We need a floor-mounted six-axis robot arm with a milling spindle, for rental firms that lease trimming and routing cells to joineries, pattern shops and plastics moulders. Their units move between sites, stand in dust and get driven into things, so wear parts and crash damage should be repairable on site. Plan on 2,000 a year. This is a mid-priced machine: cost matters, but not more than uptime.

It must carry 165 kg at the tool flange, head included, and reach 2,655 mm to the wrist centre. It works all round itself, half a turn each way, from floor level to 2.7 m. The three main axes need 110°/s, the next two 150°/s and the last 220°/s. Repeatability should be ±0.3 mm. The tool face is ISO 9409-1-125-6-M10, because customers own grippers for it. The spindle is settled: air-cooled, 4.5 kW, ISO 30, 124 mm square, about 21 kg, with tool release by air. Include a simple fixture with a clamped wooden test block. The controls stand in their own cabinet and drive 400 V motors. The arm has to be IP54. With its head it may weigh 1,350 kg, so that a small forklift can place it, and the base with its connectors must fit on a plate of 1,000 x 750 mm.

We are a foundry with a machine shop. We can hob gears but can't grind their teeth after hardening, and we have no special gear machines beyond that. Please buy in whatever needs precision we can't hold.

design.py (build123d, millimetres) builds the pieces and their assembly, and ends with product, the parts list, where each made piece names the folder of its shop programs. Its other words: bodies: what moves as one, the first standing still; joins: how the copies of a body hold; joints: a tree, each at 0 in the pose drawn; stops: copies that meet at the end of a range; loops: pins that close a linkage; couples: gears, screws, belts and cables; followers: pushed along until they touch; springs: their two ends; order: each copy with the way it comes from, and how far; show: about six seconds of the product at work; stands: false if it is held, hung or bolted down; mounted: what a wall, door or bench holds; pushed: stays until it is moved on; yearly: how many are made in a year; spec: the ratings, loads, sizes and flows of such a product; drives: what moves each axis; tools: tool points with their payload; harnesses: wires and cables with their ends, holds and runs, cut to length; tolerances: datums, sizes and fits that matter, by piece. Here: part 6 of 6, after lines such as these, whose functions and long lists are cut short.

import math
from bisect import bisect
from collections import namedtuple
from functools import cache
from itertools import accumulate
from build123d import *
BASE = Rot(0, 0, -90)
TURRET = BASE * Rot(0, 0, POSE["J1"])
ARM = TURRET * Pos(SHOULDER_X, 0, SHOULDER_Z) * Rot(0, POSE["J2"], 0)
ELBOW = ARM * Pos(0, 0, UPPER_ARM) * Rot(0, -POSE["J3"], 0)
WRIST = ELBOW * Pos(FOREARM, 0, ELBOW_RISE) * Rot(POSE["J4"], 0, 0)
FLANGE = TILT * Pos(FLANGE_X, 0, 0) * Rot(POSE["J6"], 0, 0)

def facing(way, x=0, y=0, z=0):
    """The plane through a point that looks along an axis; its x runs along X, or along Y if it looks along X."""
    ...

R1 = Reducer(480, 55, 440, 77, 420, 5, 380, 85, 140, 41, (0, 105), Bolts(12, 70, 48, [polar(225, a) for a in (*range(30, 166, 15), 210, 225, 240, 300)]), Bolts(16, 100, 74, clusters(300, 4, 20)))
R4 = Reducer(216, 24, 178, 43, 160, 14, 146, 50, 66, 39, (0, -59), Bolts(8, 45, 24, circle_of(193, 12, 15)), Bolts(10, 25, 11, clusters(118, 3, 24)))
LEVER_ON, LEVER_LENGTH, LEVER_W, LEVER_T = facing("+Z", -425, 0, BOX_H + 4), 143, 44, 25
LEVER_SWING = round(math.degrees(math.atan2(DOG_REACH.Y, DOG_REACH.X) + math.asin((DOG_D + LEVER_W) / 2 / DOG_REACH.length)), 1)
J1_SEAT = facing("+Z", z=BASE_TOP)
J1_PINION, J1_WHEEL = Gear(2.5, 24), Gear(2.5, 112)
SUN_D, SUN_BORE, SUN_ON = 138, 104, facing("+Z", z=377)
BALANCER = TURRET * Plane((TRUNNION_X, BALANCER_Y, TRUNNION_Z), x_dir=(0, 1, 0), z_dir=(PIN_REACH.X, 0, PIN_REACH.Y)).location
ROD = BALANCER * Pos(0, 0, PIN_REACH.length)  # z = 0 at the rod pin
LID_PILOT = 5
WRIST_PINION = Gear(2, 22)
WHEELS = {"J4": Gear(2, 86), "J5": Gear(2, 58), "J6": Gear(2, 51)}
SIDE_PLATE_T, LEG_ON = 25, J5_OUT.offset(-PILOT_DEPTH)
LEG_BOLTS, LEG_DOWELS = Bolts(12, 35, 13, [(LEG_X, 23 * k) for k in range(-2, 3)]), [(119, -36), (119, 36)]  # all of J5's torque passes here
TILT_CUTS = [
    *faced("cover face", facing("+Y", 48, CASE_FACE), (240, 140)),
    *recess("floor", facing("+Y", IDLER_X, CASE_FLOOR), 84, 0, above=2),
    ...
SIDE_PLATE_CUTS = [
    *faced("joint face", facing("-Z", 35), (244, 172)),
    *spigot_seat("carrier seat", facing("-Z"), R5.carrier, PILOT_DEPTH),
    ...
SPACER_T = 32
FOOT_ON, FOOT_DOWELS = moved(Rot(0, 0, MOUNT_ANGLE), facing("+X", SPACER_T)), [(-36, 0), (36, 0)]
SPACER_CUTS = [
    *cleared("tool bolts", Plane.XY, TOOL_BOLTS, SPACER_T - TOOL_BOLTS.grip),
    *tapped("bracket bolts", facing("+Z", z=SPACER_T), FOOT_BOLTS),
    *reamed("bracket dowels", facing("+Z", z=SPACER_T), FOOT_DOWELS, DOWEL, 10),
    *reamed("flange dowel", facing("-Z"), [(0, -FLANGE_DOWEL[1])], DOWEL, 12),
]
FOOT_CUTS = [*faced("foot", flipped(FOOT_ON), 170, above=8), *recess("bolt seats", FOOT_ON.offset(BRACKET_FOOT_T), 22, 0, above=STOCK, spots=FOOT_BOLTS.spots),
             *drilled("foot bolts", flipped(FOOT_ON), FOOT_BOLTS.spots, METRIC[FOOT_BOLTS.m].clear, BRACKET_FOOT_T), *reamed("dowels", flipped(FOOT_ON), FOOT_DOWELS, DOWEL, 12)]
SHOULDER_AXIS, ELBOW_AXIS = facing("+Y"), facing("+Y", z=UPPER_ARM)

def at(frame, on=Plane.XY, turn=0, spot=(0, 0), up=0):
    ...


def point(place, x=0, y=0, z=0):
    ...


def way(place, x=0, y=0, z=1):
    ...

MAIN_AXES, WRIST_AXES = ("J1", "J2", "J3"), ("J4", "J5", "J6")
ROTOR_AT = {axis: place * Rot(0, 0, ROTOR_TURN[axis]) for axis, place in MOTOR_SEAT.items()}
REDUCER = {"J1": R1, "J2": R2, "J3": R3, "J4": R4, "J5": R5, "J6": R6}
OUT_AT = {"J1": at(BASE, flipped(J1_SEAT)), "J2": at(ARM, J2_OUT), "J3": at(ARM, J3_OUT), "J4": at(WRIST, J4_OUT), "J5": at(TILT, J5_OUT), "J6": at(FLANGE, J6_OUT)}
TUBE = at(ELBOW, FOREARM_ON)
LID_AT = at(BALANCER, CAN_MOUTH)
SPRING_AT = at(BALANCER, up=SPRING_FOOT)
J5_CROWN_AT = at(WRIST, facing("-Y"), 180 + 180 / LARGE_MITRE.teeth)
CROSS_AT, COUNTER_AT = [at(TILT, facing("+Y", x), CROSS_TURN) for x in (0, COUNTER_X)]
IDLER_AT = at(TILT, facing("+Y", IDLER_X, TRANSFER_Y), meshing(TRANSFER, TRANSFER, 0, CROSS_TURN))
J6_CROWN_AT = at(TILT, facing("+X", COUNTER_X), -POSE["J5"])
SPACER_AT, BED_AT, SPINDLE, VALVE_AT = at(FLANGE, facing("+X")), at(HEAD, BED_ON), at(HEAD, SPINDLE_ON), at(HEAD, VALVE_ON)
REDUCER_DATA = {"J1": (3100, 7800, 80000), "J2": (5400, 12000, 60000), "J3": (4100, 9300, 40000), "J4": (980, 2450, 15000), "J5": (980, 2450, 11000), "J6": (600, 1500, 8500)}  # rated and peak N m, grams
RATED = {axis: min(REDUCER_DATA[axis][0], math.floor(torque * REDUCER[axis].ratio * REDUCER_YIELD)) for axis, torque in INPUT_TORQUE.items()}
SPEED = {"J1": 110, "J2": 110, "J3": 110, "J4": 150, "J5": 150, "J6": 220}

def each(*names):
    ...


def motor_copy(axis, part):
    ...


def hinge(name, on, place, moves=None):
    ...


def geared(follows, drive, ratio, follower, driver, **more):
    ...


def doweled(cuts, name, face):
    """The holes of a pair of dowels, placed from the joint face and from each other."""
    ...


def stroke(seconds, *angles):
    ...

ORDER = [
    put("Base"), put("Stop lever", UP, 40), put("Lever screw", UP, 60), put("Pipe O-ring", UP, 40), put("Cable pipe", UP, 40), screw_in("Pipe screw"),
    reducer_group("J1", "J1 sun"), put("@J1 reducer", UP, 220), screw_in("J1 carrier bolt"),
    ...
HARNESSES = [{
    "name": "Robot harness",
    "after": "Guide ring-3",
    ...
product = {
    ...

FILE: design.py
    # The ranges are the bare robot's; the lines to the milling head follow all of them. With that head on, the controller keeps J5 within 90 of straight, clear of the forearm.
    # J1, J2, J3 and J5 have stops behind the controller's limits
    "joints": [
        hinge("J1", "base", at(BASE, J1_SEAT), "turret"), hinge("J2", "turret", at(ARM, SHOULDER_AXIS), "upper arm"), hinge("J3", "upper arm", at(ELBOW, facing("-Y")), "forearm"),
        hinge("J4", "forearm", OUT_AT["J4"], "wrist"), hinge("J5", "wrist", at(WRIST, facing("-Y")), "tilt"), hinge("J6", "tilt", SPACER_AT, "flange"),
        hinge("spindle", "flange", SPINDLE, "cutter"),
        {**hinge("J1 stop", "base", at(BASE, LEVER_ON)), "range": [-LEVER_SWING, LEVER_SWING]},
        hinge("balancer", "turret", at(BALANCER, facing("+X"))),
        {"name": "balancer rod", "type": "slide", "on": "balancer", "moves": "balancer rod", "at": point(LID_AT), "axis": way(BALANCER), "range": [-1, 195]},
        hinge("centre gear", "turret", at(TURRET, SUN_ON)),
        *[hinge(f"{axis} rotor", "turret" if axis in ("J1", "J2") else "forearm", place) for axis, place in ROTOR_AT.items()],
        *[hinge(f"{axis} shaft", "forearm", TUBE) for axis in WRIST_AXES],
        hinge("J5 crown", "wrist", J5_CROWN_AT), hinge("cross shaft", "tilt", CROSS_AT), hinge("idler", "tilt", IDLER_AT), hinge("counter shaft", "tilt", COUNTER_AT), hinge("J6 crown", "tilt", J6_CROWN_AT),
    ],
    "stops": [{"joint": "J1 stop", "at": side * LEVER_SWING, "between": each("Stop lever", "Base")} for side in (-1, 1)],
    "followers": [{"joint": "J1 stop", "between": each("Stop lever", "Stop dog"), "pushed": True}],
    "loops": [{"between": ["balancer rod", "upper arm"], "at": point(ROD), "axis": way(ROD, 1, 0, 0)}],
    "springs": [{"copy": copy, "from": ["balancer rod", point(SPRING_AT)], "to": ["balancer", point(LID_AT, z=-LID_PILOT)]} for copy in each("Outer spring", "Inner spring")],
    # The wrist is a differential: the J5 shaft also turns with J4, and the J6 shaft with J4 and J5. A couple has one drive
    "couples": [
        geared("centre gear", "J1", -R1.ratio, "J1 sun", "J1 reducer carrier", unit=True), geared("J1 rotor", "centre gear", J1_WHEEL.teeth / J1_PINION.teeth, "J1 pinion", "Centre gear"),
        *[geared(f"{axis} rotor", axis, REDUCER[axis].ratio, f"{axis} input gear", f"{axis} reducer carrier", unit=True) for axis in ("J2", "J3")],
        geared("J4 shaft", "J4", R4.ratio, "J4 sun", "J4 reducer carrier", unit=True),
        *[geared(f"{axis} crown", axis, REDUCER[axis].ratio, f"{axis} input shaft", f"{axis} reducer carrier", unit=True) for axis in ("J5", "J6")],
        geared("J5 shaft", "J5 crown", 1, "J5 mitre gear", "J5 crown gear"),
        geared("counter shaft", "J6 crown", -1, "Cross mitre gear-2", "J6 crown gear"), geared("idler", "counter shaft", -1, "Idler gear", "Transfer gear-2"),
        geared("cross shaft", "idler", -1, "Transfer gear-1", "Idler gear"), geared("J6 shaft", "cross shaft", 1, "J6 mitre gear", "Cross mitre gear-1"),
        *[geared(f"{axis} rotor", f"{axis} shaft", -WHEELS[axis].teeth / WRIST_PINION.teeth, f"{axis} pinion", f"{axis} wheel") for axis in WRIST_AXES],
    ],
    # J2 shares its load with the balancer, which takes up to 3800 N m. J6's motor turns with J4 as well as with J5
    "drives": [
        *[{"joint": axis, "by": [motor_copy(axis, "stator"), motor_copy(axis, "rotor")], "rated": RATED[axis], "peak": peak, "speed": SPEED[axis], "brake": True, **{"J5": {"with": "J4"}, "J6": {"with": "J5"}}.get(axis, {})}
          for axis, (_, peak, _) in REDUCER_DATA.items()],
        {"joint": "spindle", "by": each("Spindle body", "Spindle shaft"), "rated": 3.6, "peak": 5, "speed": 108000},
    ],
    "tools": [{"on": "Tool flange-1", "at": point(FLANGE), "payload_kg": 165}],
    # Two round dowels share a joint, so their holes are placed closely from each other
    "tolerances": {
        "Tilt housing": doweled(TILT_CUTS, "leg dowels", point(LEG_ON.location, LEG_DOWELS[0][0])),
        "Side plate": doweled(SIDE_PLATE_CUTS, "leg dowels", [LEG_DOWELS[0][0], 0, 0]),
        "Tool spacer": doweled(SPACER_CUTS, "bracket dowels", [0, FOOT_DOWELS[1][0], SPACER_T]),
        "Spindle bracket": doweled(FOOT_CUTS, "dowels", point(FOOT_ON.location)),
    },
    "order": ORDER,
    "harnesses": HARNESSES,
    "show": [
        stroke(0.4, 0.4, 1.4, 1.6, 0.2, 0.3, 0.1, 720), stroke(0.3, 0.4, 0.2, 2.3, -1, 0.2, 2.4, 1260), stroke(0.6, -0.4, -2.8, -0.8, -1.4, -0.4, 2.2, 2340),
        stroke(0.6, -5.4, -6.4, 12.9, -12.2, -7.2, 20.5, 2880),
        stroke(1.2, -40, -28, 35, -88, 70, 90, 2880), stroke(1.6, 45, 42, 85, -40, 10, -45, 2880),
        stroke(1.3, -5.4, -6.4, 12.9, -12.2, -7.2, 20.5, 2880), stroke(0.5, -5.4, 2.7, 2.9, -3.6, -3.9, 0, 3600), stroke(0.5, 0, 0, 0, 0, 0, 0, 4320),
    ],
    "stands": False,
    "mounted": each("Base", "Fixture table"),
    "spec": {"mates": [["Tool flange-1", "PCD 125"]], "volts": 400, "ip": 54, "loads": [{"on": "Tool flange-1", "newtons": 1620, "way": [0, 0, -1], "at": point(FLANGE)}],
             "grams": 1170000 + 32000},  # the arm, and the milling head as estimated
}
